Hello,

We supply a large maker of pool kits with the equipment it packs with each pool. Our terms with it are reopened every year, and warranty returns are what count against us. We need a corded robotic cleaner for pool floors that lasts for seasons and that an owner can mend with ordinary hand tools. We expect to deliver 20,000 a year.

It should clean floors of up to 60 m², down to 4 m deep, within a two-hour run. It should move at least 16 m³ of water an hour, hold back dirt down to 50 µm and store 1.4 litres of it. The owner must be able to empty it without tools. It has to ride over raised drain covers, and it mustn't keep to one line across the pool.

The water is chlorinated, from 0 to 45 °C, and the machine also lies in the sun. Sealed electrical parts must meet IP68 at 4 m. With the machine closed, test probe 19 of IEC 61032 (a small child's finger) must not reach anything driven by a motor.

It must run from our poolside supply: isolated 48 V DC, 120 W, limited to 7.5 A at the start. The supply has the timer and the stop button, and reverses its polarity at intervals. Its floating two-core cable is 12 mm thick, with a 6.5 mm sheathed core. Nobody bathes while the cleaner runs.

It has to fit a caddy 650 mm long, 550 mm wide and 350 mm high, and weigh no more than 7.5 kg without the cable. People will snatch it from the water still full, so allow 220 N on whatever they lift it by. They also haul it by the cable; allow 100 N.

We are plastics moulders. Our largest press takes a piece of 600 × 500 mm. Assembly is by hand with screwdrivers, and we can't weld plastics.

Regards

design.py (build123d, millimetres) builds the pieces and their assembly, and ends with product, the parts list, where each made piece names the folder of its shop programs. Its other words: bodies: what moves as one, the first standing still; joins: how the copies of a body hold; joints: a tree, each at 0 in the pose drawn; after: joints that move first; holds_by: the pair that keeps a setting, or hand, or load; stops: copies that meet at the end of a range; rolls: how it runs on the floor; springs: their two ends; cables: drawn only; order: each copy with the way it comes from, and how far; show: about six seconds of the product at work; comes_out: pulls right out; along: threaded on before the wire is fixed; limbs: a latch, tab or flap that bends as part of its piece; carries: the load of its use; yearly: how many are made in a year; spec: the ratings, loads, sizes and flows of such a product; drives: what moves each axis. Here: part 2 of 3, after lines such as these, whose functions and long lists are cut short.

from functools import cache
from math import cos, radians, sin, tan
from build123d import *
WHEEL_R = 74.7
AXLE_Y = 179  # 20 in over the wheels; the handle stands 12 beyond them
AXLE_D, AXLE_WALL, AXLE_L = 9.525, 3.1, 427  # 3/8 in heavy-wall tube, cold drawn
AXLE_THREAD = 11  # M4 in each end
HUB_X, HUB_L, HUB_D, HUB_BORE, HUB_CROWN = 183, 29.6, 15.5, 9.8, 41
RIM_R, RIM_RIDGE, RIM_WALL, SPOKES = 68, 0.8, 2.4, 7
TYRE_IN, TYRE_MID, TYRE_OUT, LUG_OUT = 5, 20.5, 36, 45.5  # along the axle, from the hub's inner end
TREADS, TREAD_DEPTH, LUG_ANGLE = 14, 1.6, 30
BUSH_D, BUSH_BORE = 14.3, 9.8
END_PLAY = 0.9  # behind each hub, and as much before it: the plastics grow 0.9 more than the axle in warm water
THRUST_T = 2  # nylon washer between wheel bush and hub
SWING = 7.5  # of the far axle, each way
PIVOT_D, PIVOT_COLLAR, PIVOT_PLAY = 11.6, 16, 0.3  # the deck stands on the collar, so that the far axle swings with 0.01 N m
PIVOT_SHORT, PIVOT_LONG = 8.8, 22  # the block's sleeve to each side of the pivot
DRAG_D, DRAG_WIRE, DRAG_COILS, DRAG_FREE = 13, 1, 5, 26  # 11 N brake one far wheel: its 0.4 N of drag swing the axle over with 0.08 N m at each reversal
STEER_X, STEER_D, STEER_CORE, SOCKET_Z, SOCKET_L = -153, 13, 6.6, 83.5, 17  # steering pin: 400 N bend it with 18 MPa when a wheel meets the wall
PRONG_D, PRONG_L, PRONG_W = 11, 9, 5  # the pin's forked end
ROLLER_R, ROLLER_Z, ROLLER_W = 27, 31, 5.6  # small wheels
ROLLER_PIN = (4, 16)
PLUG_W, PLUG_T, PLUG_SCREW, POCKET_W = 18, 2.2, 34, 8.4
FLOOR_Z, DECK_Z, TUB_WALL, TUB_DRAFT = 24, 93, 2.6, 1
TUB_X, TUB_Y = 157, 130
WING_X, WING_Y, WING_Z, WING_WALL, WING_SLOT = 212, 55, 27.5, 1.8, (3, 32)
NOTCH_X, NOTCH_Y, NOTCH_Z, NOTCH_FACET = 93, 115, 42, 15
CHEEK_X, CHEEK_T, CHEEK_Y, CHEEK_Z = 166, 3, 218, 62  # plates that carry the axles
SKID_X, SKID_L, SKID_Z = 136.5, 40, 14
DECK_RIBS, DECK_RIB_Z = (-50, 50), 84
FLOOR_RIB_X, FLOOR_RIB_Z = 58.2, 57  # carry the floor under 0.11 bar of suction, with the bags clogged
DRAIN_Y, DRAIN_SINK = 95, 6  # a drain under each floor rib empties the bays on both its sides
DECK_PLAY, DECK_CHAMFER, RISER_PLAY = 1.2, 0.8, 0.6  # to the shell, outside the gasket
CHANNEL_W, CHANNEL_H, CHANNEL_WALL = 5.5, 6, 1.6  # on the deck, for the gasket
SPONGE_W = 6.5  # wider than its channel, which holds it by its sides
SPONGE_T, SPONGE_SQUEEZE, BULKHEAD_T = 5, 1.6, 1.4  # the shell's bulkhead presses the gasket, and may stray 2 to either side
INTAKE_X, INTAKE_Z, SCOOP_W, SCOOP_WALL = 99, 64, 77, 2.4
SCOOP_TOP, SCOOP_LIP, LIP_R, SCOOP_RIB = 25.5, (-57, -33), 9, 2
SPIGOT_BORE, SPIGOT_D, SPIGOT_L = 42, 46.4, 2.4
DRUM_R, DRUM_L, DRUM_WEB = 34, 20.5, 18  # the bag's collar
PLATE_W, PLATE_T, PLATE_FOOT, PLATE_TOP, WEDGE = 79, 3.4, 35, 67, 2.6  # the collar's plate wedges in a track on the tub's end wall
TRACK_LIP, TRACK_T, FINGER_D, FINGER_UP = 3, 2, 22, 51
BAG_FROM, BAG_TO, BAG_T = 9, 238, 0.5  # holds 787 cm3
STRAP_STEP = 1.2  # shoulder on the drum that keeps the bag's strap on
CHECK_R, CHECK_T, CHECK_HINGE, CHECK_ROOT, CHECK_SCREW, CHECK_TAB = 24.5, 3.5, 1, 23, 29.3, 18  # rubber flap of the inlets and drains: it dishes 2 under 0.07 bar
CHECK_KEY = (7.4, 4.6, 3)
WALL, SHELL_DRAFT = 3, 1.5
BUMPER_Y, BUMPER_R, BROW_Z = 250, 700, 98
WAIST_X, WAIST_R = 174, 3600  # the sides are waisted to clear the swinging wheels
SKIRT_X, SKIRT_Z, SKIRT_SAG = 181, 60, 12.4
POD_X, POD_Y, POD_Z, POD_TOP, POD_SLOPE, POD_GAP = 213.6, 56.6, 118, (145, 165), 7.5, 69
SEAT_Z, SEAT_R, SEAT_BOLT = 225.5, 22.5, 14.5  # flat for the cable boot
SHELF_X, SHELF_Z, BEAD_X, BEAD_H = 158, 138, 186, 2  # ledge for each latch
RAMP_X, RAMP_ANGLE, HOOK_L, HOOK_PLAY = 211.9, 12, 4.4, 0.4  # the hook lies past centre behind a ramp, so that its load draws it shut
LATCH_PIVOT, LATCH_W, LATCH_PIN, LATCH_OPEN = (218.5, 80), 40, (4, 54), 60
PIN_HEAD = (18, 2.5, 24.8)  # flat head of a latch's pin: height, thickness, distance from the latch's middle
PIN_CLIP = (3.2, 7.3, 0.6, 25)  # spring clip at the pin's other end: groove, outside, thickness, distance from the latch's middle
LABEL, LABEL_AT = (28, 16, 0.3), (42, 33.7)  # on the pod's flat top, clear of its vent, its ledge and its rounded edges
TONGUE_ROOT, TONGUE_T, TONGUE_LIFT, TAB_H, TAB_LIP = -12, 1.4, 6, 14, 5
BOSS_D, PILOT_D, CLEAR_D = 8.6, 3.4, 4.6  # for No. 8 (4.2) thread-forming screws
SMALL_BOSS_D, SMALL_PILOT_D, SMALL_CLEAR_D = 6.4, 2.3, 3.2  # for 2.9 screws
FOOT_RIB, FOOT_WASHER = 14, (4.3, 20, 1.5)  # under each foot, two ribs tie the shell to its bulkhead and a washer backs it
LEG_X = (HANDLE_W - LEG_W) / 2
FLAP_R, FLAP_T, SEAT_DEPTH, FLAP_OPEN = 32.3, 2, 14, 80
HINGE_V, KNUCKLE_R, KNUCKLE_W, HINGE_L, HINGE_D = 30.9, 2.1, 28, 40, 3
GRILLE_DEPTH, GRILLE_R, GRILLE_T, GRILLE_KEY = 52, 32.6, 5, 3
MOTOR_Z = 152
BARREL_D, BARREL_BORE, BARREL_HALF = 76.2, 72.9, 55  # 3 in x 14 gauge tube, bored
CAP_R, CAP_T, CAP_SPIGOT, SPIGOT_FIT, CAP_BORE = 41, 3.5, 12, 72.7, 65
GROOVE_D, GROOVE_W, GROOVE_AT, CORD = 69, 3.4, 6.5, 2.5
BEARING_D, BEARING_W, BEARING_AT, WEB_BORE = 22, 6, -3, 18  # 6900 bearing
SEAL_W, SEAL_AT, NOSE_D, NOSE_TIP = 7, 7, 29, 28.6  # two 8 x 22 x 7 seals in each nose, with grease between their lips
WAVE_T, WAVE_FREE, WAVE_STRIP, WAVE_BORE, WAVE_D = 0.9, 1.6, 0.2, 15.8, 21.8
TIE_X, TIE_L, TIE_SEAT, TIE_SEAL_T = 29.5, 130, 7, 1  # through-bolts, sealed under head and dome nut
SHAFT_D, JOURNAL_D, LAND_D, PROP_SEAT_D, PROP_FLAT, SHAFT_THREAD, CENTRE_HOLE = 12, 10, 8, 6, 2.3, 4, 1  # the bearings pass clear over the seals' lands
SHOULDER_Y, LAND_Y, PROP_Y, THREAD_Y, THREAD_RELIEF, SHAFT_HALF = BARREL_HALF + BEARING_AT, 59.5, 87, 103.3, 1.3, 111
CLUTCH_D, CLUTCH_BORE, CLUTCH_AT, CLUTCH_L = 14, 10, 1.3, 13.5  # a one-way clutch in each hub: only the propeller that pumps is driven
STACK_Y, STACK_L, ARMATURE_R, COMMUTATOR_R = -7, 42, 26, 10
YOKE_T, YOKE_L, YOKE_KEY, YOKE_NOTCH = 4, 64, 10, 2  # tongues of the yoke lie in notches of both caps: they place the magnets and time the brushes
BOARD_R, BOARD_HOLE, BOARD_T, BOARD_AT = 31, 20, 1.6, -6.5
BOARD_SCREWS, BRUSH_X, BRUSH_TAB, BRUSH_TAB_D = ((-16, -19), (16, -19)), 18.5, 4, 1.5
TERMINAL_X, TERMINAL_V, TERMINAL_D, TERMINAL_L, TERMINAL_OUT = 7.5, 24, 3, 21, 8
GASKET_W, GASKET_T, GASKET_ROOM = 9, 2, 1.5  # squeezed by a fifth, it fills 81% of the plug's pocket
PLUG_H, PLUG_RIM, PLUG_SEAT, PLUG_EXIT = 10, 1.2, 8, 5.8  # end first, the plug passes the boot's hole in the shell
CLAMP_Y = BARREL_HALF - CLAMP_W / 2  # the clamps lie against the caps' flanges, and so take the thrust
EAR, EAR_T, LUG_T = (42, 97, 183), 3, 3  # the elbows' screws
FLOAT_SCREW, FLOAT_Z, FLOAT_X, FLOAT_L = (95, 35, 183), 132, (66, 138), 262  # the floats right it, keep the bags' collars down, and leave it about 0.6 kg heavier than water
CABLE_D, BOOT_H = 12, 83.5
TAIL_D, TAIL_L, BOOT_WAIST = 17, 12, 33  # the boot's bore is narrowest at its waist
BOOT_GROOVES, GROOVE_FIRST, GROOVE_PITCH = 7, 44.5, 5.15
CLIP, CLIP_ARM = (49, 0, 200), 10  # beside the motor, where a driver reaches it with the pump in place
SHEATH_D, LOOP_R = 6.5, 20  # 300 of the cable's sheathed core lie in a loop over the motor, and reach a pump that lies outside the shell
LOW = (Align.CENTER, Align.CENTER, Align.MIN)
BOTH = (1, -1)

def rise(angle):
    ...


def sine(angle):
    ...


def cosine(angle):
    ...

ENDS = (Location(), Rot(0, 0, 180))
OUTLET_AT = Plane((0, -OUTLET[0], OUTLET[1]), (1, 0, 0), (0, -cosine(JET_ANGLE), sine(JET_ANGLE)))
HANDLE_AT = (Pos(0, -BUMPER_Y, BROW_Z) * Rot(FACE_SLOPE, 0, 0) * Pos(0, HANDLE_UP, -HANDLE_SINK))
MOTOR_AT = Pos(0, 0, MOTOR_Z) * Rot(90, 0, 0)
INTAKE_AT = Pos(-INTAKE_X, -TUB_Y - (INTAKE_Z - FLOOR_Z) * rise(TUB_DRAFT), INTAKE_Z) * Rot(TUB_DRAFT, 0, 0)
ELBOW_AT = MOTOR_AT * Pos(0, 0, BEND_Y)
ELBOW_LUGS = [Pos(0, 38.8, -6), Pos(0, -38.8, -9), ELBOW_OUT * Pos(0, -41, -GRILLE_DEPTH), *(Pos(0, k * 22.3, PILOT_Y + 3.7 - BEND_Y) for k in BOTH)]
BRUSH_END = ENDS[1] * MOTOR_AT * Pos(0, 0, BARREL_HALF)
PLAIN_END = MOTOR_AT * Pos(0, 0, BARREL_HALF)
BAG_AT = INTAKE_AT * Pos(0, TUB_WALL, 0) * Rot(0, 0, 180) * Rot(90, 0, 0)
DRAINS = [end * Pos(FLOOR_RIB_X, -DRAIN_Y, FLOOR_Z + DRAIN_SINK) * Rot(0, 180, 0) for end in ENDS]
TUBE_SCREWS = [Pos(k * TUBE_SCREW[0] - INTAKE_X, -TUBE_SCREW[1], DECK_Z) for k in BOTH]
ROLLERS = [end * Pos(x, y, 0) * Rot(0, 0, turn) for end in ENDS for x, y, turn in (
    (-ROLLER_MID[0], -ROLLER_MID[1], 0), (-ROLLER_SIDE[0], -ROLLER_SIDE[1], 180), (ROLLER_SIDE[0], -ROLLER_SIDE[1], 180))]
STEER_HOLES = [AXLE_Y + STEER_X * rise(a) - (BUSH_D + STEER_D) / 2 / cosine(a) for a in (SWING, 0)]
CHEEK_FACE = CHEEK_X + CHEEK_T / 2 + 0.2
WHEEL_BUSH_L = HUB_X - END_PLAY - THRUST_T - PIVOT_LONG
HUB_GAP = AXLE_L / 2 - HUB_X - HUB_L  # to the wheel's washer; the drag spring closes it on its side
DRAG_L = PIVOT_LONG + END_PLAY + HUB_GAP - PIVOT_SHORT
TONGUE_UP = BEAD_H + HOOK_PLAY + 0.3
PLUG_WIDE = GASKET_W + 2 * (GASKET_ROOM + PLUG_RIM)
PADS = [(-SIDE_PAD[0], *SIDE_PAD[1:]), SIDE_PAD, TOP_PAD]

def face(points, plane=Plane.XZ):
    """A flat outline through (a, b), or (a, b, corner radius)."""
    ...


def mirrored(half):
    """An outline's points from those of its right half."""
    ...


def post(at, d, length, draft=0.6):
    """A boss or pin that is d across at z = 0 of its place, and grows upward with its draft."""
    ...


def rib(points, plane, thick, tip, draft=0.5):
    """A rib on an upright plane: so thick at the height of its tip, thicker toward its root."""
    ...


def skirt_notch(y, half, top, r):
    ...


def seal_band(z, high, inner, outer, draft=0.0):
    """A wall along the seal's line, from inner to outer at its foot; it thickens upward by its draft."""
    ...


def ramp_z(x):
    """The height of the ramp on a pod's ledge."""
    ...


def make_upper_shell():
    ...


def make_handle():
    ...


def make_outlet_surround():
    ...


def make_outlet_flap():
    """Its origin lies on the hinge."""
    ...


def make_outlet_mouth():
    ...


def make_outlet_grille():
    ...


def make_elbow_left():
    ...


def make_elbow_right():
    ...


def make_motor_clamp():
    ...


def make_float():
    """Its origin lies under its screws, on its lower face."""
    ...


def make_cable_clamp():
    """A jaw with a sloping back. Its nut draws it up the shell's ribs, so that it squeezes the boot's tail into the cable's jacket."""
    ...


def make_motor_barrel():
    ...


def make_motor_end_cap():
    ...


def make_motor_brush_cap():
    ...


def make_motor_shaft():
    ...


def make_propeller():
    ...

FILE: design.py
def make_clutch_sleeve():
    """The clutch's hardened inner race, on the shaft's flat."""
    with BuildPart() as sleeve:
        Cylinder(CLUTCH_BORE / 2, THREAD_Y - PROP_Y, align=LOW)
        Cylinder(CLUTCH_D / 2 - 0.5, CLUTCH_AT - 0.1, align=LOW)
        with BuildSketch():
            Circle(PROP_SEAT_D / 2 + 0.02)
            with Locations((0, PROP_FLAT + 2.03)):
                Rectangle(8, 4, mode=Mode.SUBTRACT)
        extrude(amount=THREAD_Y - PROP_Y, mode=Mode.SUBTRACT)
    return sleeve.part


def make_motor_stator():
    """A steel yoke with two ferrite magnets (Y30H-1) as long as the stack, and a tongue to each cap in the gaps between them. The yoke alone returns the flux: the barrel isn't magnetic."""
    out = BARREL_BORE / 2 - 0.03
    with BuildPart() as stator:
        Cylinder(out, 2 * (BARREL_HALF - CAP_SPIGOT + YOKE_NOTCH - 0.4), rotation=(0, 0, 90))
        with Locations([(0, j * (YOKE_KEY + BARREL_D) / 2, STACK_Y + k * (YOKE_L / 2 + 20)) for j in BOTH for k in BOTH]):
            Box(BARREL_D, BARREL_D, 40, mode=Mode.SUBTRACT)
        with Locations([(0, 0, STACK_Y + k * (STACK_L / 2 + 20)) for k in BOTH]):
            Cylinder(out - YOKE_T, 40, rotation=(0, 0, 90), mode=Mode.SUBTRACT)
        with BuildSketch():
            Circle(out - YOKE_T)
            Rectangle(80, 22, mode=Mode.INTERSECT)
            Circle(ARMATURE_R + 0.7)
        extrude(amount=BARREL_HALF, both=True, mode=Mode.SUBTRACT)
    return stator.part


def make_motor_armature():
    """Laminated stack, windings and commutator, whose coned nose lifts the brushes on their way in; z runs toward the brushes."""
    a, b, bore, bars = STACK_Y - STACK_L / 2, STACK_Y + STACK_L / 2, SHAFT_D / 2 - 0.02, BARREL_HALF + BOARD_AT - BOARD_T - 0.9
    with BuildPart() as armature:
        revolve(face([(bore, a - 8), (9, a - 8), (11, a - 12), (23, a - 12, 6), (23, a), (ARMATURE_R, a), (ARMATURE_R, b), (23, b), (23, b + 12, 6), (12, b + 12), (12, b + 17),
                      (COMMUTATOR_R, b + 17), (COMMUTATOR_R, bars), (bore + 0.3, bars + 4.5), (bore, bars + 4.5)]), Axis.Z)
        with Locations((0, 0, STACK_Y)), PolarLocations(ARMATURE_R, 12):
            Box(4, 2.4, STACK_L, mode=Mode.SUBTRACT)
    return armature.part


def make_brush_board():
    with BuildPart() as board:
        with BuildSketch():
            Circle(BOARD_R)
            Circle(BOARD_HOLE / 2, mode=Mode.SUBTRACT)
            with Locations((TIE_X + 0.5, 0), (-TIE_X - 0.5, 0)):
                Circle(3.2, mode=Mode.SUBTRACT)
            with Locations(*BOARD_SCREWS, (TERMINAL_X, TERMINAL_V), (-TERMINAL_X, TERMINAL_V)):
                Circle(SMALL_CLEAR_D / 2, mode=Mode.SUBTRACT)
            with GridLocations(2 * BRUSH_X, 0, 2, 1), GridLocations(2 * BRUSH_TAB, 0, 2, 1):
                Circle(BRUSH_TAB_D / 2, mode=Mode.SUBTRACT)
        extrude(amount=BOARD_T)
    return board.part


def make_brush_holder():
    """A brass box with its spring and carbon brush; the origin lies under the box's middle."""
    with BuildPart() as holder:
        Box(14, 8, 8, align=LOW)
        with Locations((COMMUTATOR_R - BRUSH_X, 0, 4.2)):
            Box(4, 5, 6, align=(Align.MIN, Align.CENTER, Align.CENTER))
    return holder.part


def make_terminal_pin():
    with BuildPart() as pin:
        Cylinder(TERMINAL_D / 2, TERMINAL_L, align=LOW)
        chamfer(pin.edges().filter_by(GeomType.CIRCLE), 0.4)
        with Locations((0, 0, 7), (0, 0, 10)):  # the cap's plastic shrinks into these grooves
            add(ring(TERMINAL_D - 0.8, TERMINAL_D + 1, 1.4), mode=Mode.SUBTRACT)
    return pin.part


def make_plug_gasket():
    with BuildPart() as gasket:
        with BuildSketch():
            SlotCenterToCenter(2 * TERMINAL_X, GASKET_W)
            with GridLocations(TERMINAL_X, 0, 3, 1):  # the pins, and the screw between them
                Circle(TERMINAL_D / 2, mode=Mode.SUBTRACT)
        extrude(amount=GASKET_T)
    return gasket.part


def make_cable_plug():
    """Moulded on the cable's sheath, which leaves at its -x end. One screw between the pins draws its rim down on the cap."""
    with BuildPart() as plug:
        with BuildSketch():
            RectangleRounded(2 * TERMINAL_X + PLUG_WIDE, PLUG_WIDE, 4.5)
        extrude(amount=PLUG_H)
        fillet(plug.edges().group_by(Axis.Z)[-1].filter_by(Axis.X), 3.5)
        with BuildSketch():
            SlotCenterToCenter(2 * TERMINAL_X, GASKET_W + 2 * GASKET_ROOM)
        extrude(amount=0.8 * GASKET_T, mode=Mode.SUBTRACT)
        with Locations((TERMINAL_X, 0, 0), (-TERMINAL_X, 0, 0)):
            Cylinder(TERMINAL_D / 2, TERMINAL_OUT + 0.5, align=LOW, mode=Mode.SUBTRACT)
        with Locations((0, 0, PLUG_H)):
            CounterBoreHole(SMALL_CLEAR_D / 2, 3.8, PLUG_H - PLUG_SEAT)
    return plug.part


def make_shaft_seal():
    out, lip = BEARING_D / 2, LAND_D / 2
    with BuildPart() as seal:  # its spring and open side face the water
        revolve(face([(lip + 0.4, 0), (out, 0), (out, SEAL_W), (out - 1.8, SEAL_W), (out - 1.8, 1.8), (lip + 2.2, 1.8), (lip + 2.4, 5.6), (lip + 0.8, 5.8), (lip - 0.1, 4.6), (lip + 0.6, 2)]), Axis.Z)
    return seal.part


def make_cable_clip():
    """A P-clip; its origin lies on the screw, at the face that bears on the boss."""
    r = SHEATH_D / 2 + 1.2
    with BuildPart() as clip:
        with BuildSketch(Plane.XZ):
            with Locations((CLIP_ARM, -r)):
                Circle(r)
            with Locations((CLIP_ARM, 0)):
                Rectangle(CLIP_ARM + 5, 2.4, align=(Align.MAX, Align.MAX))
            with Locations((CLIP_ARM, -r)):
                Circle(SHEATH_D / 2, mode=Mode.SUBTRACT)
        extrude(amount=4.5, both=True)
        Hole(CLEAR_D / 2, 3)
    return clip.part


# ---------------------------------------------------------------- wheels
def hub_windows():  # they let the water out
    window = Solid.extrude_taper(face(mirrored([(6, 30, 4), (15, 58, 5)]), Plane.XY.offset(HUB_L - 2)), (0, 0, 15), -3)
    return [Rot(0, 0, (k + 0.5) * 360 / SPOKES - 90) * window for k in range(SPOKES)]


def make_wheel_hub():
    inner, edge = RIM_R - RIM_WALL, TYRE_OUT - 1
    with BuildPart() as hub:
        with BuildSketch(Plane.XZ):
            with BuildLine():
                Polyline((inner - 1, edge), (RIM_R - 0.3, edge), (RIM_R + RIM_RIDGE, TYRE_MID), (RIM_R, TYRE_IN + 1), (inner + 0.3, TYRE_IN + 1), (inner - 0.3, edge - 2.6))
                ThreePointArc((inner - 0.3, edge - 2.6), (38, HUB_CROWN - 4.3), (12.2, HUB_CROWN - 2.6))
                Polyline((12.2, HUB_CROWN - 2.6), (11.6, HUB_L - 2.6), (HUB_D / 2, HUB_L - 2.6), (HUB_D / 2 - 0.4, 0), (HUB_BORE / 2 + 0.6, 0), (HUB_BORE / 2 + 0.15, 0.5),
                         (HUB_BORE / 2, HUB_L / 2), (HUB_BORE / 2 + 0.15, HUB_L), (9, HUB_L), (9.8, HUB_CROWN))
                ThreePointArc((9.8, HUB_CROWN), (38, HUB_CROWN - 1.7), (inner - 1, edge))
            make_face()
        revolve(axis=Axis.Z)
        spoke = rib([(6.5, 0.4), (44, 12), (inner + 1, 9), (inner + 1, edge - 1.5), (38, HUB_CROWN - 3), (11, HUB_CROWN - 1.5), (10.5, HUB_L - 1.5), (6.5, HUB_L - 1.5)], Plane.XZ, 1.3, 0)
        with PolarLocations(0, SPOKES):
            add(spoke)
        add(hub_windows(), mode=Mode.SUBTRACT)
    return hub.part


def make_tyre():
    r = WHEEL_R
    with BuildPart() as pockets:
        revolve(face([(r - TREAD_DEPTH - 0.5, TYRE_IN - 1), (r - TREAD_DEPTH, TYRE_MID), (r - TREAD_DEPTH - 0.9, TYRE_OUT + 1), (r + 2, TYRE_OUT + 1), (r + 2, TYRE_IN - 1)]), Axis.Z)
        inner = face(mirrored([(10.5, TYRE_IN - 2), (5.5, TYRE_IN + 10.5)]), Plane.YZ.offset(r - 6))
        outer = face(mirrored([(5.5, TYRE_OUT - 10), (11, TYRE_OUT + 2)]), Plane.YZ.offset(r - 6))
        add([Rot(0, 0, (k + shift) * 360 / TREADS) * Solid.extrude(shape, (10, 0, 0)) for k in range(TREADS) for shift, shape in ((0, inner), (0.5, outer))], mode=Mode.INTERSECT)
    with BuildPart() as lug:
        revolve(face([(RIM_R - 0.2, TYRE_OUT - 0.5), (r - 0.7, TYRE_OUT - 0.5), (r - 3.6, LUG_OUT, 0.8), (RIM_R - 0.1, LUG_OUT, 0.8)]), Axis.Z)
        extrude(face(mirrored([(11.5, TYRE_OUT - 1), (6, LUG_OUT + 1)]), Plane.YZ), r + 1, mode=Mode.INTERSECT)
    with BuildPart() as tyre:
        revolve(face([(RIM_R, TYRE_IN + 1), (RIM_R - 0.1, TYRE_IN), (r - 0.3, TYRE_IN, 1.2), (r, TYRE_MID), (r - 0.4, TYRE_OUT, 1), (RIM_R - 0.3, TYRE_OUT), (RIM_R - 0.3, TYRE_OUT - 1), (RIM_R + RIM_RIDGE, TYRE_MID)]), Axis.Z)
        add(pockets.part, mode=Mode.SUBTRACT)
        with PolarLocations(0, TREADS // 2):
            add(lug.part)
    return tyre.part


# ---------------------------------------------------------------- lower body
def tub(t):
    """The tub's outside (t = 0), or the room inside a wall of t."""
    less = t * (1 - rise(TUB_DRAFT))
    with BuildPart() as body:
        with BuildSketch(Plane.XY.offset(FLOOR_Z + t)):
            RectangleRounded(2 * (TUB_X - less), 2 * (TUB_Y - less), 5 - t)
        extrude(amount=DECK_Z - FLOOR_Z, taper=-TUB_DRAFT)
        fillet(body.edges().group_by(Axis.Z)[0], 3.4 - t)
        for end in ENDS:  # recessed corner
            recess = [(NOTCH_X - t, t / 2 - NOTCH_Y - NOTCH_FACET / 2, 1 + t), (NOTCH_X + NOTCH_FACET - t / 4, t - NOTCH_Y, 1 + t), (TUB_X + 9, t - NOTCH_Y), (TUB_X + 9, -TUB_Y - 9), (NOTCH_X - t, -TUB_Y - 9)]
            extrude(end * face(recess, Plane.XY.offset(NOTCH_Z + t)), -25, taper=-TUB_DRAFT, mode=Mode.SUBTRACT)
    return body.part


def wings():
    """The walls under the pods, open below, so that they hold neither air nor water."""
    with BuildPart() as walls:
        with BuildSketch(Plane.XY.offset(WING_Z)):
            RectangleRounded(2 * WING_X, 2 * WING_Y, 11)
        extrude(amount=DECK_Z - 1 - WING_Z, taper=-TUB_DRAFT)
        with BuildSketch(Plane.XY.offset(WING_Z)):
            RectangleRounded(2 * (WING_X - WING_WALL), 2 * (WING_Y - WING_WALL), 11 - WING_WALL)
        extrude(amount=DECK_Z - WING_Z, taper=0.55, mode=Mode.SUBTRACT)
        wide, top = WING_SLOT
        extrude(face(mirrored([(TUB_X + wide + 0.2, FLOOR_Z), (TUB_X + wide - 0.2, top, 1.2)])), 2 * WING_Y, both=True, mode=Mode.SUBTRACT)
    return walls.part


def plate_room(grow, foot):
    """The lower half of a bag collar's plate: a wedge, which also narrows downward."""
    half = PLATE_W / 2 + grow
    outline = Solid.extrude(face(mirrored([(half - foot * rise(1), -foot), (half, 0)]), Plane.XY), (0, 0, PLATE_T + 1))
    return outline & Solid.extrude(face([(-foot, 0), (0, 0), (0, PLATE_T), (-foot, PLATE_T - foot * rise(WEDGE))], Plane.YZ.offset(-PLATE_W)), (2 * PLATE_W, 0, 0))


def bag_track():
    """Two hooked ribs on the end wall, from the floor up to the intake's axis."""
    foot, half = INTAKE_Z - FLOOR_Z, PLATE_W / 2
    with BuildPart() as track:
        for k in BOTH:
            side = [(half - TRACK_LIP - 0.2, -foot), (half + TRACK_T + 0.7, -foot), (half + TRACK_T + 0.3, 0), (half - TRACK_LIP + 0.2, 0)]
            extrude(face([(k * x, y) for x, y in side], Plane.XY.offset(-1)), PLATE_T + TRACK_T + 1)
        add(plate_room(0.3, foot), mode=Mode.SUBTRACT)
    return track.part


def drain_recess(t):
    """The room under the floor for a drain's flap (t = 0), or that room with a wall of t round it. z runs down from the flap's seat."""
    with BuildPart() as recess:
        with BuildSketch(Plane.XY.offset(-t)):
            Circle(CHECK_R + 1.5 + t)
            with Locations((0, CHECK_SCREW - 5)):
                RectangleRounded(CHECK_TAB + 3 + 2 * t, 23 + 2 * t, 4 + t)
        extrude(amount=DRAIN_SINK + 1 + t, taper=-3)
        if t:
            add(post(Pos(0, CHECK_SCREW, -9), SMALL_BOSS_D, 7))
            Cylinder(SPIGOT_BORE / 2, 4 * DRAIN_SINK, mode=Mode.SUBTRACT)
    return recess.part


def flap_key():
    """Stands on a rubber flap's seat, keeps the flap square and takes its screw's force."""
    with BuildPart() as key:
        with BuildSketch():
            with Locations((0, CHECK_SCREW)):
                SlotOverall(*CHECK_KEY[:2])
        extrude(amount=CHECK_KEY[2], taper=1)
    return key.part


def flap_pilot():
    return Pos(0, CHECK_SCREW, CHECK_KEY[2] - 10) * Solid.make_cylinder(SMALL_PILOT_D / 2, 10)


def roller_pocket(t):
    """The room under the floor for a small wheel, its pin and its plug (t = 0), or that room with a wall of t round it."""
    top, pin_r, r = ROLLER_Z - ROLLER_PIN[0] / 2, ROLLER_PIN[0] / 2 + 0.05, ROLLER_R + 1.5 + t
    with BuildPart() as pocket:
        with BuildSketch(Plane.YZ):
            with BuildLine():
                ThreePointArc((r, ROLLER_Z + 1.5), (0, ROLLER_Z + r), (-r, ROLLER_Z + 1.5))
                Polyline((r, ROLLER_Z + 1.5), *mirrored([(r + 0.3, FLOOR_Z - 1)]), (-r, ROLLER_Z + 1.5))
            make_face()
        extrude(amount=10, both=True)
        extrude(face(mirrored([(POCKET_W / 2 + t, FLOOR_Z - 2), (POCKET_W / 2 + t - 0.5, 2 * ROLLER_Z + 4)])), 40, both=True, mode=Mode.INTERSECT)
        with BuildSketch(Plane.XY.offset(top + t)):
            with Locations((0, PLUG_SCREW / 2)):
                RectangleRounded(PLUG_W + 0.4 + 2 * t, PLUG_SCREW + 9.4 + 2 * t, 1.2 + t)
        extrude(amount=FLOOR_Z - 1.5 - top - t, taper=-1)
        groove = mirrored([(pin_r + t, top - 1), (pin_r + t, ROLLER_Z + pin_r + t, pin_r + t - 0.1)])
        extrude(face(groove, Plane.YZ), ROLLER_PIN[1] / 2 + 0.15 + t, both=True)
        with Locations((0, PLUG_SCREW, top)):
            if t:
                Cone(SMALL_BOSS_D / 2 + 0.2, SMALL_BOSS_D / 2, 10.5, align=LOW)
            else:
                Cylinder(SMALL_PILOT_D / 2, 8.5, align=LOW)
    return pocket.part


def side_holes():
    """The holes that cross the lower body's upright walls, each with the way out of its core."""
    holes = []
    for k, end in zip(BOTH, ENDS):
        x_way, y_way = ("+X", "-Y") if k > 0 else ("-X", "+Y")
        across = Plane.YZ.offset(k * (CHEEK_X - 3))
        reach = [(CHEEK_X + CHEEK_T / 2 + 0.1) * rise(a) + BUSH_D / 2 / cosine(a) for a in (SWING, SWING + 0.5)][::k]
        with BuildSketch(across) as bearings:
            with Locations((-AXLE_Y, WHEEL_R)):
                Circle(BUSH_D / 2)
            with Locations((AXLE_Y + (reach[1] - reach[0]) / 2, WHEEL_R + 0.3)):  # the bush runs clear of its slot
                SlotOverall(sum(reach), BUSH_D + 1.6)
        holes += [(Solid.extrude(hole, (k * 120, 0, 0)), x_way) for hole in bearings.sketch.faces()]
        holes.append((end * Solid.make_cylinder(SPIGOT_D / 2 + 0.3, 180, Plane(INTAKE_AT.position + (0, 4, 0), z_dir=(0, -1, 0))), y_way))
        for j, way in zip(BOTH, ("+Y", "-Y")):
            holes.append((Solid.make_cylinder(LATCH_PIN[0] / 2 + 0.05, 290, Plane((k * LATCH_PIVOT[0], j * 15, LATCH_PIVOT[1]), z_dir=(0, j, 0))), way))
    return holes


def riser_plan(t):
    """The outline of the two walls that rise from the deck to carry the shell's pods."""
    x, end = WAIST_X - 0.4 - t, POD_GAP + 1.1 + t
    side = [(x, end), (x, POD_Y - t, 10 + t), (POD_X - t, POD_Y - t, 12 - t)]
    side += [(a, -b, *r) for a, b, *r in side[::-1]]
    return face(side + [(-a, -b, *r) for a, b, *r in side], Plane.XY.offset(DECK_Z))


def make_lower_body():
    under_deck, play, socket_top = DECK_Z - TUB_WALL, WALL + DECK_PLAY, SOCKET_Z + SOCKET_L
    with BuildPart() as risers:
        add(Solid.extrude_taper(riser_plan(0), (0, 0, POD_Z + 1 - DECK_Z), 0.7) - Solid.extrude_taper(riser_plan(2.8), (0, 0, POD_Z + 1 - DECK_Z), -0.7))
        extrude(face(skirt_notch(0, POD_GAP - RISER_PLAY, POD_Z, 2), Plane.YZ), POD_X + 1, both=True, mode=Mode.INTERSECT)
    with BuildPart() as body:
        with BuildSketch(Plane.XY.offset(under_deck)) as deck:  # closes the shell from below
            Rectangle(400, 2 * BUMPER_Y)
            for k in BOTH:
                with Locations((0, k * (BUMPER_R - BUMPER_Y))):
                    Circle(BUMPER_R - play + (BROW_Z - WALL / 2 - DECK_Z) * rise(SHELL_DRAFT), mode=Mode.INTERSECT)
                with Locations((k * (WAIST_X + WAIST_R), 0)):
                    add(Rot(0, 0, 90) * Face(Wire.make_circle(WAIST_R + play + (DECK_Z - SKIRT_Z) * rise(SHELL_DRAFT))), mode=Mode.SUBTRACT)
            fillet(deck.vertices().filter_by(lambda v: abs(v.Y) > 100), 15)
        extrude(amount=TUB_WALL)
        chamfer(body.edges().group_by(Axis.Z)[-1], DECK_CHAMFER)
        add([tub(0), wings()])
        extrude(riser_plan(0), -TUB_WALL)
        add(risers.part)
        with BuildSketch(Plane.XY.offset(under_deck)):  # opens the wings into the pods
            with GridLocations(CHEEK_X + WING_X - 2, 0, 2, 1):
                RectangleRounded(WING_X - CHEEK_X - 6, 2 * WING_Y - 10, 8)
        extrude(amount=TUB_WALL, mode=Mode.SUBTRACT)
        for k in BOTH:  # the gasket's channel
            add(seal_band(DECK_Z - 0.5, CHANNEL_H + 0.5, *sorted(k * (CHANNEL_W / 2 + w) for w in (0, CHANNEL_WALL)), -1))
        for j in BOTH:
            for k in BOTH:
                cheek = [(WING_Y - 1, under_deck + 1), (WING_Y - 1, WING_Z), (WING_Y + 8, WING_Z), (WING_Y + 30, CHEEK_Z, 10), (CHEEK_Y - 4, CHEEK_Z, 6), (CHEEK_Y, under_deck + 1)]
                add(rib([(k * y, *rest) for y, *rest in cheek], Plane.YZ.offset(j * CHEEK_X), CHEEK_T - 2 * (CHEEK_Z - WING_Z) * rise(0.5), WING_Z))
                lug = [(j * (WING_X - 1), DECK_Z - 1), (j * (WING_X - 1), LATCH_PIVOT[1] - 9), (j * (LATCH_PIVOT[0] + 4.4), LATCH_PIVOT[1] - 4.5, 4), (j * (LATCH_PIVOT[0] + 4.7), DECK_Z - 1)]
                add(rib(lug, Plane.XZ.offset(k * (LATCH_W / 2 + 2.6)), 3.8, LATCH_PIVOT[1] - 9))
            add(rib(mirrored([(SKID_L / 2 - 8, SKID_Z, 4), (SKID_L / 2, FLOOR_Z + 1)]), Plane.YZ.offset(j * SKID_X), 3, SKID_Z))
            for x in DECK_RIBS:
                add(rib([(j * (TUB_Y - 1), DECK_RIB_Z), (j * 215, DECK_RIB_Z), (j * 238, under_deck + 1), (j * (TUB_Y - 1), under_deck + 1)], Plane.YZ.offset(x), 1.7, DECK_RIB_Z))
            add(post(Pos(0, j * AXLE_Y, SOCKET_Z), PIVOT_D + 5.4, under_deck + 1 - SOCKET_Z))
        first, last = STEER_HOLES
        for y in STEER_HOLES:  # the steering pin's sockets, tied to the cheek, the tub and each other
            add(post(Pos(STEER_X, y, SOCKET_Z), STEER_D + 5.2, under_deck + 1 - SOCKET_Z))
            add(post(Pos(STEER_X, y, socket_top + TUB_WALL) * Rot(180, 0, 0), STEER_D + 5, socket_top + TUB_WALL + 1 - DECK_Z))
            add(post(Pos(STEER_X, y, socket_top + PRONG_L) * Rot(180, 0, 0), PRONG_D + 4.4, PRONG_L - 1))
            add(rib([(STEER_X, DECK_RIB_Z), (-CHEEK_X, DECK_RIB_Z), (-CHEEK_X, under_deck + 1), (STEER_X, under_deck + 1)], Plane.XZ.offset(-y), 3, DECK_RIB_Z))
        add(rib([(TUB_Y - 1, DECK_RIB_Z), (last + 10, DECK_RIB_Z), (last + 30, under_deck + 1), (TUB_Y - 1, under_deck + 1)], Plane.YZ.offset(STEER_X), 2, DECK_RIB_Z))
        add(rib([(first, DECK_Z - 1), (last, DECK_Z - 1), (last, socket_top), (first, socket_top)], Plane.YZ.offset(STEER_X), 2, socket_top))
        floor_ribs = [rib(mirrored([(TUB_Y + 5, FLOOR_Z), (TUB_Y + 5, FLOOR_RIB_Z)]), Plane.YZ.offset(k * FLOOR_RIB_X), 1.4, FLOOR_RIB_Z) for k in BOTH]
        fittings = [*floor_ribs, *(at * roller_pocket(2.3) for at in ROLLERS), *(at * drain_recess(2) for at in DRAINS), *(end * BAG_AT * bag_track() for end in ENDS)]
        add(tub(TUB_WALL) - fittings, mode=Mode.SUBTRACT)
        add([at * roller_pocket(0) for at in ROLLERS], mode=Mode.SUBTRACT)
        add([at * (drain_recess(0) - flap_key() + flap_pilot()) for at in DRAINS], mode=Mode.SUBTRACT)
        with Locations([end * at for end in ENDS for at in TUBE_SCREWS]):
            Hole(CLEAR_D / 2, TUB_WALL)
        add([hole for hole, _ in side_holes()], mode=Mode.SUBTRACT)
        add([post(Pos(0, k * AXLE_Y, DECK_Z) * Rot(180, 0, 0), PIVOT_D + 0.25, DECK_Z - SOCKET_Z) for k in BOTH], mode=Mode.SUBTRACT)
        for y in STEER_HOLES:
            add(post(Pos(STEER_X, y, SOCKET_Z), STEER_D + 0.25, SOCKET_L, -0.6), mode=Mode.SUBTRACT)
            add(post(Pos(STEER_X, y, socket_top + PRONG_L) * Rot(180, 0, 0), PRONG_D + 0.25, PRONG_L), mode=Mode.SUBTRACT)
    return body.part


def make_suction_tube():
    """The origin lies on the spigot's axis, at the face that bears on the tub's end wall."""
    (y, z), half = SCOOP_LIP, SCOOP_W / 2
    under_deck = [INTAKE_AT.inverse() * at * Pos(0, 0, -TUB_WALL) * Rot(180, 0, 0) for at in TUBE_SCREWS]
    with BuildPart() as tube:
        hood = [(0, z - LIP_R), (0, SCOOP_TOP), (-6.5, SCOOP_TOP, 5), (y + 5.5, z + 2.5), (y + 6.5, z - LIP_R)]
        extrude(face(hood, Plane.YZ), half, both=True)
        with Locations((0, y, z)):
            Cylinder(LIP_R, SCOOP_W, rotation=(0, 90, 0))
        for k in BOTH:  # skids at the ends of the rolled lip
            add(Plane((k * half, y - 1, z), z_dir=(-k, 0, 0)) * Solid.revolve(face([(0, 0), (LIP_R + 0.2, 0), (LIP_R + 1.3, 2), (LIP_R + 1.3, 5), (LIP_R - 0.5, 8), (0, 8)]), 360, Axis.Z))
        add(rib([(y + 3, z + LIP_R - 1.5), (y + 6.5, z + 3), (y + 12, z + LIP_R - 1.5), (-20, 6), (-23, 5), (y + 9, z + 19)], Plane.YZ, SCOOP_RIB - 0.5, 6))  # ties the lip to the hood
        add([post(at, BOSS_D, 21, 1.6) for at in under_deck])
        add(post(Plane.ZX, SPIGOT_D, SPIGOT_L, -5))
        add(scoop_room(), mode=Mode.SUBTRACT)
        add([core for core, _ in scoop_cores()], mode=Mode.SUBTRACT)
        add([post(at, PILOT_D + 0.2, 11.2, -1.6) for at in under_deck], mode=Mode.SUBTRACT)
    return tube.part


def scoop_room():
    (y, z), half, t = SCOOP_LIP, SCOOP_W / 2, SCOOP_WALL
    with BuildPart() as room:
        extrude(face([(0.6 - t, z - LIP_R - 3), (-0.7 - t, SCOOP_TOP - t), (-5.4, SCOOP_TOP - t), (y + LIP_R + 0.4, z + 2.5), (y + LIP_R + 0.2, z - LIP_R - 3)], Plane.YZ), half, both=True)
        extrude(face(mirrored([(half - t + 0.6, z - LIP_R - 3), (half - t - 0.7, SCOOP_TOP)])), 70, both=True, mode=Mode.INTERSECT)
    return room.part


def scoop_cores():
    """The spigot's bore and the two hollows of the rolled lip, each with its way out."""
    bore = post(Plane((0, -3.4, 0), z_dir=(0, 1, 0)), SPIGOT_BORE, 60)
    return [(bore, "+Y"), *((post(Plane((k * 1.2, *SCOOP_LIP), z_dir=(k, 0, 0)), 2 * LIP_R - 5.6, 80), way) for k, way in zip(BOTH, ("+X", "-X")))]


def make_cable_boot():
    neck, collar = 41.5, BOOT_H - 4.6
    with BuildPart() as boot:
        with BuildSketch(Plane.XZ):
            with BuildLine():
                Spline((20.4, 0), (20.35, 6), (20.1, 12), (19.3, 19), (16.4, 30), (13, 38), (11.4, neck))
                Polyline((11.4, neck), (10.1, collar), (11.2, collar), (11.7, collar + 1.1), (11.1, collar + 2.3), (11.7, collar + 3.5), (11.2, BOOT_H), (CABLE_D / 2 + 0.45, BOOT_H),
                         (CABLE_D / 2, BOOT_WAIST), (CABLE_D / 2 + 0.45, -TAIL_L), (TAIL_D / 2 - 0.6, -TAIL_L), (TAIL_D / 2 - 0.15, 1 - TAIL_L), (TAIL_D / 2, 0), (9.4, 0), (9.8, 31), (11.8, 31), (16, 18), (17, 0), (20.4, 0))
            make_face()
            for k in range(BOOT_GROOVES):
                z = GROOVE_FIRST + k * GROOVE_PITCH
                r = 11.4 - 1.3 * (z - neck) / (collar - neck)
                add(face([(r - 1.7, z - 0.45), (r + 1, z - 0.7), (r + 1, z + 0.7), (r - 1.7, z + 0.45)], Plane.XY), mode=Mode.SUBTRACT)
        revolve(axis=Axis.Z)
    return boot.part


def finger_hole():
    return post(Pos(0, FINGER_UP, -1) * Rot(0, 0, 90), FINGER_D, PLATE_T + 2, -3)


def make_bag_collar():
    """Carries the bag on its drum and the inlet flap on its end, and is lifted out with both by its finger hole. z = 0 lies on the tub's end wall."""
    bore, neck, web = SPIGOT_BORE / 2, DRUM_R - STRAP_STEP, DRUM_WEB
    with BuildPart() as collar:
        add(plate_room(0, PLATE_FOOT))
        with BuildPart() as tab:
            extrude(face(mirrored([(PLATE_W / 2, 0), (PLATE_W / 2 - 2, 22, 20), (FINGER_D / 2 + 3, PLATE_TOP, 8)]), Plane.XY), PLATE_T)
            split(bisect_by=Plane((0, 0, PLATE_T), z_dir=(0, sine(0.6), cosine(0.6))), keep=Keep.BOTTOM)
        revolve(face([(0, 0), (neck, 0), (neck, BAG_FROM - 0.1), (DRUM_R, BAG_FROM), (DRUM_R, web), (DRUM_R - 1, DRUM_L), (0, DRUM_L)]), Axis.Z)
        cored = Solid.revolve(face([(bore + 3.5, 0), (neck - 2.3, 0), (neck - 2.5, web), (bore + 3.7, web)]), 360, Axis.Z)
        add(cored - post(Pos(0, CHECK_SCREW, web - 6.5), SMALL_BOSS_D - 0.4, 7), mode=Mode.SUBTRACT)
        add([post(Rot(0, 0, 90), SPIGOT_BORE + 0.3, DRUM_L, -0.55), finger_hole()], mode=Mode.SUBTRACT)
        with Locations((0, 0, DRUM_L)):
            add(flap_key())
            add(flap_pilot(), mode=Mode.SUBTRACT)
    return collar.part


def make_inlet_flap():
    """A stiff disc and a tab for its screw, with a thin hinge between them. The drains have the same flap."""
    with BuildPart() as flap:
        with BuildSketch():
            Circle(CHECK_R)
            with Locations((0, CHECK_SCREW - 5)):
                RectangleRounded(CHECK_TAB, 19, 3)
            Circle(DRUM_R - 0.4, mode=Mode.INTERSECT)
            with Locations((0, CHECK_SCREW)):
                SlotOverall(*CHECK_KEY[:2], mode=Mode.SUBTRACT)
        extrude(amount=CHECK_T)
        groove = [(CHECK_ROOT - 1.5, CHECK_HINGE), (CHECK_ROOT + 1.8, CHECK_HINGE), (CHECK_ROOT + 2.2, CHECK_T), (CHECK_ROOT - 2, CHECK_T)]
        extrude(face(groove, Plane.YZ), CHECK_R, both=True, mode=Mode.SUBTRACT)
    return flap.part


def make_filter_bag():  # a flat panel of mesh, sewn into a sleeve; the seams' allowances aren't drawn
    with BuildPart() as sleeve:
        with BuildSketch():
            Circle(DRUM_R + BAG_T)
            Circle(DRUM_R, mode=Mode.SUBTRACT)
        extrude(amount=BAG_TO - BAG_FROM)
    return sleeve.part


def make_bag_end():
    with BuildPart() as end:
        Cylinder(DRUM_R + BAG_T, BAG_T, align=LOW)
    return end.part


def make_bag_strap():
    """Sewn to the bag's neck, and closed on itself behind the drum's shoulder while the collar is out of the tub."""
    bore = [(DRUM_R - STRAP_STEP, -3.5), (DRUM_R - STRAP_STEP, -0.1), (DRUM_R, 0), (DRUM_R + BAG_T, 0), (DRUM_R + BAG_T, 8.5)]
    with BuildPart() as strap:
        revolve(face([*bore, (DRUM_R + 1.7, 8.5), (DRUM_R + 1.7, -1), (DRUM_R, -3.5)]), Axis.Z)
    return strap.part


def make_deck_gasket():
    """A sponge strip, tight in the deck's channel; the shell's bulkhead presses it by a third."""
    with BuildPart() as gasket:
        add(seal_band(0, SPONGE_T, -SPONGE_W / 2, SPONGE_W / 2))
    return gasket.part


def make_small_wheel():
    half, hub = ROLLER_W / 2, POCKET_W / 2 - 0.55
    bore = ROLLER_PIN[0] / 2 + 0.12
    side = [(bore + 0.08, hub), (4.6, hub), (4.8, 1.2), (ROLLER_R - 3.5, 1.2), (ROLLER_R - 3.2, half), (ROLLER_R - 0.1, half - 0.3, 1.7)]
    with BuildPart() as wheel:
        revolve(face([(bore, 0), *side, (ROLLER_R, 0), *((r, -z, *more) for r, z, *more in side[::-1])]), Axis.Z)
    return wheel.part


def make_retaining_plug():
    """A fork that passes the small wheel and keeps its pin in the groove; z = 0 is its upper face."""
    with BuildPart() as plug:
        with BuildSketch():
            with Locations((0, PLUG_SCREW / 2 - 0.2)):
                RectangleRounded(PLUG_W, PLUG_SCREW + 8.6, 1.4)
            SlotOverall(2 * ROLLER_R + 4, POCKET_W - 0.4, rotation=90, mode=Mode.SUBTRACT)
            with Locations((0, PLUG_SCREW)):
                Circle(SMALL_CLEAR_D / 2, mode=Mode.SUBTRACT)
        extrude(amount=-PLUG_T)
    return plug.part

def make_axle_tube():
    half, r = AXLE_L / 2, AXLE_D / 2
    end = [(r - AXLE_WALL, half - AXLE_THREAD), (2, half - AXLE_THREAD), (2, half - 0.3), (2.3, half), (r, half)]
    with BuildPart() as tube:
        revolve(face(end + [(r, -z) for r, z in end[::-1]]), Axis.Z)
        Cylinder(2, AXLE_D + 1, rotation=(0, 90, 0), mode=Mode.SUBTRACT)  # M4 for the pivot block
    return tube.part


def pivot_hole():
    return post(Pos(0, 0, -BUSH_D / 2 - 1), 4.2, 70, 0.55)


def make_pivot_block():
    """A sleeve on the axle's middle, with a spigot that turns in the deck and a collar that carries it. The drag spring bears on its short end."""
    out, bore, top = BUSH_D / 2 + 0.3, AXLE_D / 2 + 0.08, DECK_Z + PIVOT_PLAY - WHEEL_R
    with BuildPart() as block:
        revolve(face([(-PIVOT_SHORT, 0), (PIVOT_LONG, 0), (PIVOT_LONG, out - 0.25), (0, out), (-PIVOT_SHORT, out - 0.1)], Plane.XY), Axis.X)
        Cylinder(PIVOT_D / 2, top, align=LOW)
        chamfer(block.edges().sort_by(Axis.Z)[-1], 0.5)
        seat = SOCKET_Z - WHEEL_R
        revolve(face([(0, seat - 3), (PIVOT_D / 2, seat - 3), (PIVOT_COLLAR / 2, seat - 1.6), (PIVOT_COLLAR / 2, seat), (0, seat)]), Axis.Z)
        revolve(face([(-PIVOT_SHORT, 0), (PIVOT_LONG, 0), (PIVOT_LONG, bore + 0.22), (0, bore), (-PIVOT_SHORT, bore + 0.1)], Plane.XY), Axis.X, mode=Mode.SUBTRACT)
        add(pivot_hole(), mode=Mode.SUBTRACT)
    return block.part


def make_drag_spring():
    with BuildPart() as spring:
        with BuildSketch():
            Circle(DRAG_D / 2)
            Circle(DRAG_D / 2 - DRAG_WIRE, mode=Mode.SUBTRACT)
        extrude(amount=DRAG_L)
    return spring.part


def make_bearing_bush():
    """z = 0 is the face of its flange that bears on the cheek."""
    r, bore, end = BUSH_D / 2, BUSH_BORE / 2, HUB_X - END_PLAY - CHEEK_FACE
    with BuildPart() as bush:
        revolve(face([(bore + 0.08, -5), (r - 0.5, -5), (r + 0.06, -4.2), (r + 0.12, 0), (r + 2.4, 0), (r + 2.4, 2.2), (r + 0.1, 2.2), (r - 0.1, end), (bore + 0.15, end), (bore, 1)]), Axis.Z)
    return bush.part


def make_wheel_bush():
    """A spacer from the pivot block out to the wheel, which slides in the cheek's slot."""
    with BuildPart() as bush:
        with BuildSketch():
            Circle(BUSH_D / 2)
            Circle(BUSH_BORE / 2, mode=Mode.SUBTRACT)
        extrude(amount=WHEEL_BUSH_L)
    return bush.part


def steering_core():
    return Solid.revolve(face([(0, -19), (1, -19), (STEER_CORE / 2, -13), (STEER_CORE / 2 + 80 * rise(0.55), 67), (0, 67)]), 360, Axis.Z)


def make_steering_pin():
    """z = 0 is the mouth of the deck's socket, where the pin is plain and bends most. To move it, its prongs are pinched with the upper body off."""
    r, prong, shoulder, top = STEER_D / 2, PRONG_D / 2, SOCKET_L - 0.1, SOCKET_L + PRONG_L + 0.3
    with BuildPart() as pin:
        revolve(face([(0, -22), (2.4, -22), (r, -13), (r, 0), (r - shoulder * rise(0.6), shoulder, 0.3), (prong, shoulder),
                      (prong, top), (prong + 0.6, top), (prong + 0.6, top + 0.5), (prong - 0.6, top + 4), (0, top + 4)]), Axis.Z)
        with Locations((0, 0, -29.5)):
            Torus(8, 1.7, rotation=(90, 0, 0))
        add(steering_core(), mode=Mode.SUBTRACT)
        with Locations([(0, k * (PRONG_W + r) / 2, shoulder) for k in BOTH]):  # flats part the two prongs
            Box(STEER_D, r, 2 * PRONG_L, align=LOW, mode=Mode.SUBTRACT)
    return pin.part


def make_latch():
    """Its origin lies on its pin. The hook lies behind the ramp on the pod's ledge; the tongue springs over the bead, and a finger under the tab's lip lifts it off again."""
    (x, z), back = LATCH_PIVOT, -4.2
    bead, ledge = BEAD_X - x - 0.2, SHELF_Z - z
    under, over = ledge + TONGUE_UP, ledge + TONGUE_UP + TONGUE_T
    hook = [(a - x, ramp_z(a) + HOOK_PLAY - z) for a in (x + back - 0.6, RAMP_X - HOOK_L)]
    heel = (x - WING_X - (z - 4.5 - WING_Z) * rise(TUB_DRAFT) + 0.03) / sine(LATCH_OPEN - 10)
    tab = [(bead - 3.6, over + TAB_H), (bead - 3.6 - TAB_LIP, over + TAB_H - 0.5), (bead - 3.6 - TAB_LIP, over + TAB_H + 1.4), (bead - 1.6, over + TAB_H + 2, 1.5)]
    tongue = [(TONGUE_ROOT, under), (bead, under), (bead, ledge + 0.5), (bead - 1.6, ledge + 0.5), (bead - 3.6, under + 0.3), *tab, (bead - 1.4, over), (TONGUE_ROOT, over)]
    profile = [(back, 0), (back, hook[0][1] - 0.6), *hook, *tongue, (-8.5, ledge + 5.6), (-1.2, ledge + 5.6, 3), (0.3, 7), (2.6, 1.5), (3, -2),
               (heel * sine(10) + 1.4, 0.8 - heel * cosine(10)), (heel * sine(10), -heel * cosine(10)), (-1.5, -3.6)]
    with BuildPart() as latch:
        extrude(face(profile), LATCH_W / 2, both=True, taper=0.55)
        revolve(face(mirrored([(0, 0), (LATCH_W / 2, 0), (LATCH_W / 2, 4.2), (0, 4.4)]), Plane.YZ), Axis.Y)
        extrude(face([(-2, 3), (2.5, 3), (4.5, 20), (4.5, ledge + 5, 7), (-3.5, ledge + 5)]), 1.4, both=True)  # the rib keeps the hook from tilting
        bore = LATCH_PIN[0] / 2 + 0.1
        revolve(face(mirrored([(0, 0), (LATCH_W / 2, 0), (LATCH_W / 2, bore + 0.19), (0, bore)]), Plane.YZ), Axis.Y, mode=Mode.SUBTRACT)
    return latch.part


def make_latch_pin():
    """Its origin lies at the latch's middle. The flat head lies along the wall under the pod, which keeps the pin from turning; the other end has a groove for a clip."""
    d, length = LATCH_PIN
    groove, _, thick, out = PIN_CLIP
    high, head_t, under = PIN_HEAD
    wall = [(WING_X + (LATCH_PIVOT[1] + y - WING_Z) * rise(TUB_DRAFT) + 0.15 - LATCH_PIVOT[0], y) for y in (high / 2, -high / 2)]
    with BuildPart() as pin:
        add(Pos(0, 0, -under - head_t) * dowel(d, length))
        extrude(face([*wall, (3, -high / 2), (3, high / 2)], Plane.XY.offset(-under)), -head_t)
        add(Pos(0, 0, out - thick / 2 - 0.05) * ring(groove, d + 1, thick + 0.1), mode=Mode.SUBTRACT)
    return pin.part


def make_latch_clip():
    """It snaps into the pin's groove toward -x, through a mouth narrower than the groove."""
    groove, outside, thick, _ = PIN_CLIP
    with BuildPart() as clip:
        Cylinder(outside / 2, thick)
        Cylinder(groove / 2 + 0.03, thick, mode=Mode.SUBTRACT)
        with Locations((-outside / 2, 0, 0)):
            Box(outside, groove - 0.4, thick, mode=Mode.SUBTRACT)
    return clip.part


def make_warning_label():
    with BuildPart() as label:
        with BuildSketch():
            RectangleRounded(*LABEL[:2], 3)
        extrude(amount=LABEL[2])
    return label.part


# ---------------------------------------------------------------- standard parts
@cache
def ring(bore, outside, thick):
    with BuildPart() as part:
        Cylinder(outside / 2, thick, align=LOW)
        Cylinder(bore / 2, thick, align=LOW, mode=Mode.SUBTRACT)
    return part.part


@cache
def pan_screw(d, length, pointed=True):
    head, high = (round(1.9 * d, 1), round(0.83 * d, 1)) if pointed else (2 * d, 0.775 * d)
    tip = [(0.1 * d, -length), (d / 2, 0.8 * d - length)] if pointed else [(0.39 * d, -length), (d / 2, 0.12 * d - length)]
    with BuildPart() as screw:
        revolve(face([(0, -length), *tip, (d / 2, 0), (head / 2, 0), (head / 2, 0.55 * high), (0.62 * d, high), (0, high)]), Axis.Z)
        with Locations((0, 0, high)), PolarLocations(0, 2, angular_range=180):
            Box(d, 0.22 * d, high, mode=Mode.SUBTRACT)
    return screw.part


@cache
def socket_screw(length, sunk):
    """M4, with a cap head or a countersunk one."""
    head, top = ([(2, -2.48), (4.48, 0)], 0) if sunk else ([(2, 0), (3.5, 0), (3.5, 3.6), (3.15, 4)], 4)
    with BuildPart() as screw:
        revolve(face([(0, -length), (1.55, -length), (2, 0.48 - length), *head, (0, top)]), Axis.Z)
        with BuildSketch(Plane.XY.offset(top)):
            RegularPolygon(1.25 if sunk else 1.5, 6, major_radius=False)
        extrude(amount=-1.8 if sunk else -2.2, mode=Mode.SUBTRACT)
    return screw.part


@cache
def lock_nut(d, flats, body, high):
    with BuildPart() as nut:
        with BuildSketch():
            RegularPolygon(flats / 2, 6, major_radius=False)
        extrude(amount=body)
        Cylinder(0.46 * flats, high, align=LOW)
        Cylinder(d / 2, high, align=LOW, mode=Mode.SUBTRACT)
    return nut.part


def make_dome_nut():
    """DIN 1587 M4."""
    with BuildPart() as nut:
        with BuildSketch():
            RegularPolygon(3.5, 6, major_radius=False)
        extrude(amount=3.2)
        Cylinder(3.3, 8, align=LOW)
        fillet(nut.edges().sort_by(Axis.Z)[-1], 3.1)
        Cylinder(2, 4.8, align=LOW, mode=Mode.SUBTRACT)
    return nut.part


@cache
def dowel(d, length):
    with BuildPart() as pin:
        Cylinder(d / 2, length, align=LOW)
        chamfer(pin.edges().filter_by(GeomType.CIRCLE), 0.4)
    return pin.part


def make_wave_washer():
    """Three waves, as fitted: it presses the bearings together."""
    rims = [Edge.make_spline([(d / 2 * cosine(a), d / 2 * sine(a), (WAVE_T - WAVE_STRIP) * (1 + cosine(3 * a)) / 2) for a in range(0, 360, 10)], periodic=True) for d in (WAVE_BORE, WAVE_D)]
    with BuildPart() as washer:
        extrude(Face.make_surface_from_curves(*rims), WAVE_STRIP, dir=(0, 0, 1))
    return washer.part


def make_o_ring():
    with BuildPart() as o_ring:
        Torus((GROOVE_D + CORD) / 2, CORD / 2)
    return o_ring.part


# ---------------------------------------------------------------- places
FLIP = Rot(180, 0, 0)
ALONG_X = Rot(0, 90, 0)
OUTLETS = [end * OUTLET_AT.location for end in ENDS]
ELBOWS = [end * ELBOW_AT for end in ENDS]
SHAFT_ENDS = [end * MOTOR_AT for end in ENDS]
CAPS = [PLAIN_END, BRUSH_END]
INTAKES = [end * INTAKE_AT for end in ENDS]
BAGS = [end * BAG_AT for end in ENDS]
INLETS = [at * Pos(0, 0, DRUM_L) for at in BAGS]
HINGES = [at * Pos(0, HINGE_V, KNUCKLE_R - SEAT_DEPTH) for at in OUTLETS]
AXLES = [Pos(0, k * AXLE_Y, WHEEL_R) for k in (-1, 1)]
OUTWARD = [axle * Rot(0, j * 90, 0) for axle in AXLES for j in (-1, 1)]  # z out along each axle
WHEELS = [Pos(0, k * AXLE_Y, WHEEL_R) * Rot(-LUG_ANGLE, 0, 0) * Plane((j * (HUB_X + HUB_GAP * (k > j)), 0, 0), (0, -1, 0), (j, 0, 0)).location for k in (-1, 1) for j in (-1, 1)]
WHEEL_BUSHES = [at * Pos(0, 0, start) for at, start in zip(OUTWARD[2:], (PIVOT_SHORT + DRAG_L, PIVOT_LONG))]
HANDLE_SEATS = [HANDLE_AT * Pos(k * LEG_X, 0, -WALL) * FLIP for k in BOTH]
ROLLER_AXES = [at * Pos(0, 0, ROLLER_Z) * ALONG_X for at in ROLLERS]
PLUGS = [at * Pos(0, 0, ROLLER_Z - ROLLER_PIN[0] / 2) for at in ROLLERS]
LATCHES = [end * Pos(LATCH_PIVOT[0], 0, LATCH_PIVOT[1]) for end in ENDS]
LABELS = [end * Pos(POD_TOP[0], 0, POD_TOP[1]) * Rot(0, POD_SLOPE, 0) * Pos(*LABEL_AT, 0) for end in ENDS]
CLAMPS = [Pos(0, k * CLAMP_Y, MOTOR_Z) for k in (-1, 1)]
FLOATS = [end * Pos(FLOAT_SCREW[0], 0, FLOAT_Z) for end in ENDS]
FLOAT_SEATS = [at * Pos(0, k * FLOAT_SCREW[1], FLOAT_SCREW[2] - FLOAT_Z) * FLIP for at in FLOATS for k in BOTH]
JAWS = [end * Pos(0, 0, SEAT_Z - WALL) for end in ENDS]
PLUG_PLACE = BRUSH_END * Pos(0, TERMINAL_V, CAP_T)
SMALL_WASHER_T, WASHER_T, WIDE_T = 0.5, 0.8, 1  # washers 3.2 x 7, 4.3 x 9 and 4.3 x 16

if __name__ == "__main__":
    surround, mouth, flap, grille = make_outlet_surround(), make_outlet_mouth(), make_outlet_flap(), make_outlet_grille()
    elbow_left, elbow_right, propeller, motor_clamp, foam = make_elbow_left(), make_elbow_right(), make_propeller(), make_motor_clamp(), make_float()
    cable_clamp, seal, o_ring, brush, terminal = make_cable_clamp(), make_shaft_seal(), make_o_ring(), make_brush_holder(), make_terminal_pin()
    tube, collar, inlet_flap, bag, bag_end, strap = make_suction_tube(), make_bag_collar(), make_inlet_flap(), make_filter_bag(), make_bag_end(), make_bag_strap()
    latch, clutch_sleeve, small_washer = make_latch(), make_clutch_sleeve(), ring(3.2, 7, SMALL_WASHER_T)
    latch_pin, latch_clip, warning_label = make_latch_pin(), make_latch_clip(), make_warning_label()
    hub, tyre, small_wheel, plug = make_wheel_hub(), make_tyre(), make_small_wheel(), make_retaining_plug()
    axle, block, bearing_bush, wheel_bush = make_axle_tube(), make_pivot_block(), make_bearing_bush(), make_wheel_bush()
    dome_nut, washer, nylon_nut = make_dome_nut(), ring(4.3, 9, WASHER_T), lock_nut(4, 7, 3.2, 5)
    screw, long_screw, short_screw, wide_washer = pan_screw(4.2, 13), pan_screw(4.2, 25), pan_screw(2.9, 9.5), ring(4.3, 16, WIDE_T)
    assembly = Compound(children=[
        Pos() * make_lower_body(),  # Lower body-1
        *[at * small_wheel for at in ROLLER_AXES],  # Small wheel
        *[at * Pos(0, 0, -ROLLER_PIN[1] / 2) * dowel(*ROLLER_PIN) for at in ROLLER_AXES],  # Small wheel pin
        *[at * plug for at in PLUGS],  # Retaining plug
        *[at * Pos(0, PLUG_SCREW, -PLUG_T) * FLIP * short_screw for at in PLUGS],  # Short screw
        *[at * tube for at in INTAKES],  # Suction tube
        *[end * at * screw for end in ENDS for at in TUBE_SCREWS],  # Tube screw
        *[at * inlet_flap for at in DRAINS],  # Drain flap
        *[at * Pos(0, CHECK_SCREW, CHECK_KEY[2]) * small_washer for at in DRAINS],  # Drain flap washer
        *[at * Pos(0, CHECK_SCREW, CHECK_KEY[2] + SMALL_WASHER_T) * short_screw for at in DRAINS],  # Drain flap screw
        Pos(0, 0, DECK_Z) * make_deck_gasket(),  # Deck gasket-1
        *[at * collar for at in BAGS],  # Bag collar
        *[at * inlet_flap for at in INLETS],  # Inlet flap
        *[at * Pos(0, CHECK_SCREW, CHECK_KEY[2]) * small_washer for at in INLETS],  # Inlet flap washer
        *[at * Pos(0, CHECK_SCREW, CHECK_KEY[2] + SMALL_WASHER_T) * short_screw for at in INLETS],  # Inlet flap screw
        *[at * Pos(0, 0, BAG_FROM) * bag for at in BAGS],  # Filter bag
        *[at * Pos(0, 0, BAG_TO) * bag_end for at in BAGS],  # Bag end
        *[at * Pos(0, 0, BAG_FROM) * strap for at in BAGS],  # Bag strap
        *[at * latch for at in LATCHES],  # Latch
        *[at * Rot(90, 0, 0) * latch_pin for at in LATCHES],  # Latch pin
        *[at * Rot(90, 0, 0) * Pos(0, 0, PIN_CLIP[3]) * latch_clip for at in LATCHES],  # Latch clip
        *[at * ALONG_X * axle for at in AXLES],  # Axle tube
        *[at * block for at in AXLES],  # Pivot block
        *[at * Pos(0, 0, DECK_Z + PIVOT_PLAY - WHEEL_R) * wide_washer for at in AXLES],  # Pivot washer
        *[at * Pos(0, 0, DECK_Z + PIVOT_PLAY + WIDE_T - WHEEL_R) * pan_screw(4, 25, False) for at in AXLES],  # Pivot screw with thread lock
        *[at * Pos(0, 0, CHEEK_FACE) * bearing_bush for at in OUTWARD[:2]],  # Bearing bush
        OUTWARD[2] * Pos(0, 0, PIVOT_SHORT) * make_drag_spring(),  # Drag spring-1
        *[at * wheel_bush for at in WHEEL_BUSHES],  # Wheel bush
        *[at * Pos(0, 0, WHEEL_BUSH_L) * ring(10.5, 20, THRUST_T) for at in WHEEL_BUSHES],  # Axle washer
        Pos(STEER_X, STEER_HOLES[0], SOCKET_Z) * make_steering_pin(),  # Steering pin-1
        *[at * hub for at in WHEELS],  # Wheel hub
        *[at * tyre for at in WHEELS],  # Tyre
        *[at * Pos(0, 0, AXLE_L / 2) * wide_washer for at in OUTWARD],  # Wheel washer
        *[at * Pos(0, 0, AXLE_L / 2 + WIDE_T) * pan_screw(4, 10, False) for at in OUTWARD],  # Wheel screw with thread lock
        Pos() * make_upper_shell(),  # Upper shell-1
        *[at * warning_label for at in LABELS],  # Warning label
        HANDLE_AT * make_handle(),  # Handle-1
        *[at * ring(*FOOT_WASHER) for at in HANDLE_SEATS],  # Handle washer
        *[at * Pos(0, 0, FOOT_WASHER[2]) * long_screw for at in HANDLE_SEATS],  # Handle screw
        *[at * surround for at in OUTLETS],  # Outlet surround
        *[at * mouth for at in OUTLETS],  # Outlet mouth
        *[at * flap for at in HINGES],  # Outlet flap
        *[at * Pos(u, v, -depth - WALL) * FLIP * pan_screw(4.2, 16) for at in OUTLETS for u, v, depth in PADS],  # Surround screw
        *[at * elbow_left for at in ELBOWS],  # Elbow left
        *[at * elbow_right for at in ELBOWS],  # Elbow right
        *[at * Pos(0, 0, -GRILLE_DEPTH) * grille for at in OUTLETS],  # Outlet grille
        *[at * lug * ALONG_X * Pos(0, 0, LUG_T) * screw for at in ELBOWS for lug in ELBOW_LUGS],  # Elbow screw
        *[end * Pos(k * EAR[0], -EAR[1], EAR[2] - EAR_T) * FLIP * screw for end in ENDS for k in BOTH],  # Duct screw
        MOTOR_AT * make_motor_barrel(),  # Motor barrel-1
        SHAFT_ENDS[1] * make_motor_stator(),  # Motor stator-1
        SHAFT_ENDS[1] * make_motor_armature(),  # Motor armature-1
        MOTOR_AT * make_motor_shaft(),  # Motor shaft-1
        PLAIN_END * make_motor_end_cap(),  # Motor end cap-1
        BRUSH_END * make_motor_brush_cap(),  # Motor brush cap-1
        *[at * Pos(0, 0, -GROOVE_AT) * o_ring for at in CAPS],  # Cap O-ring
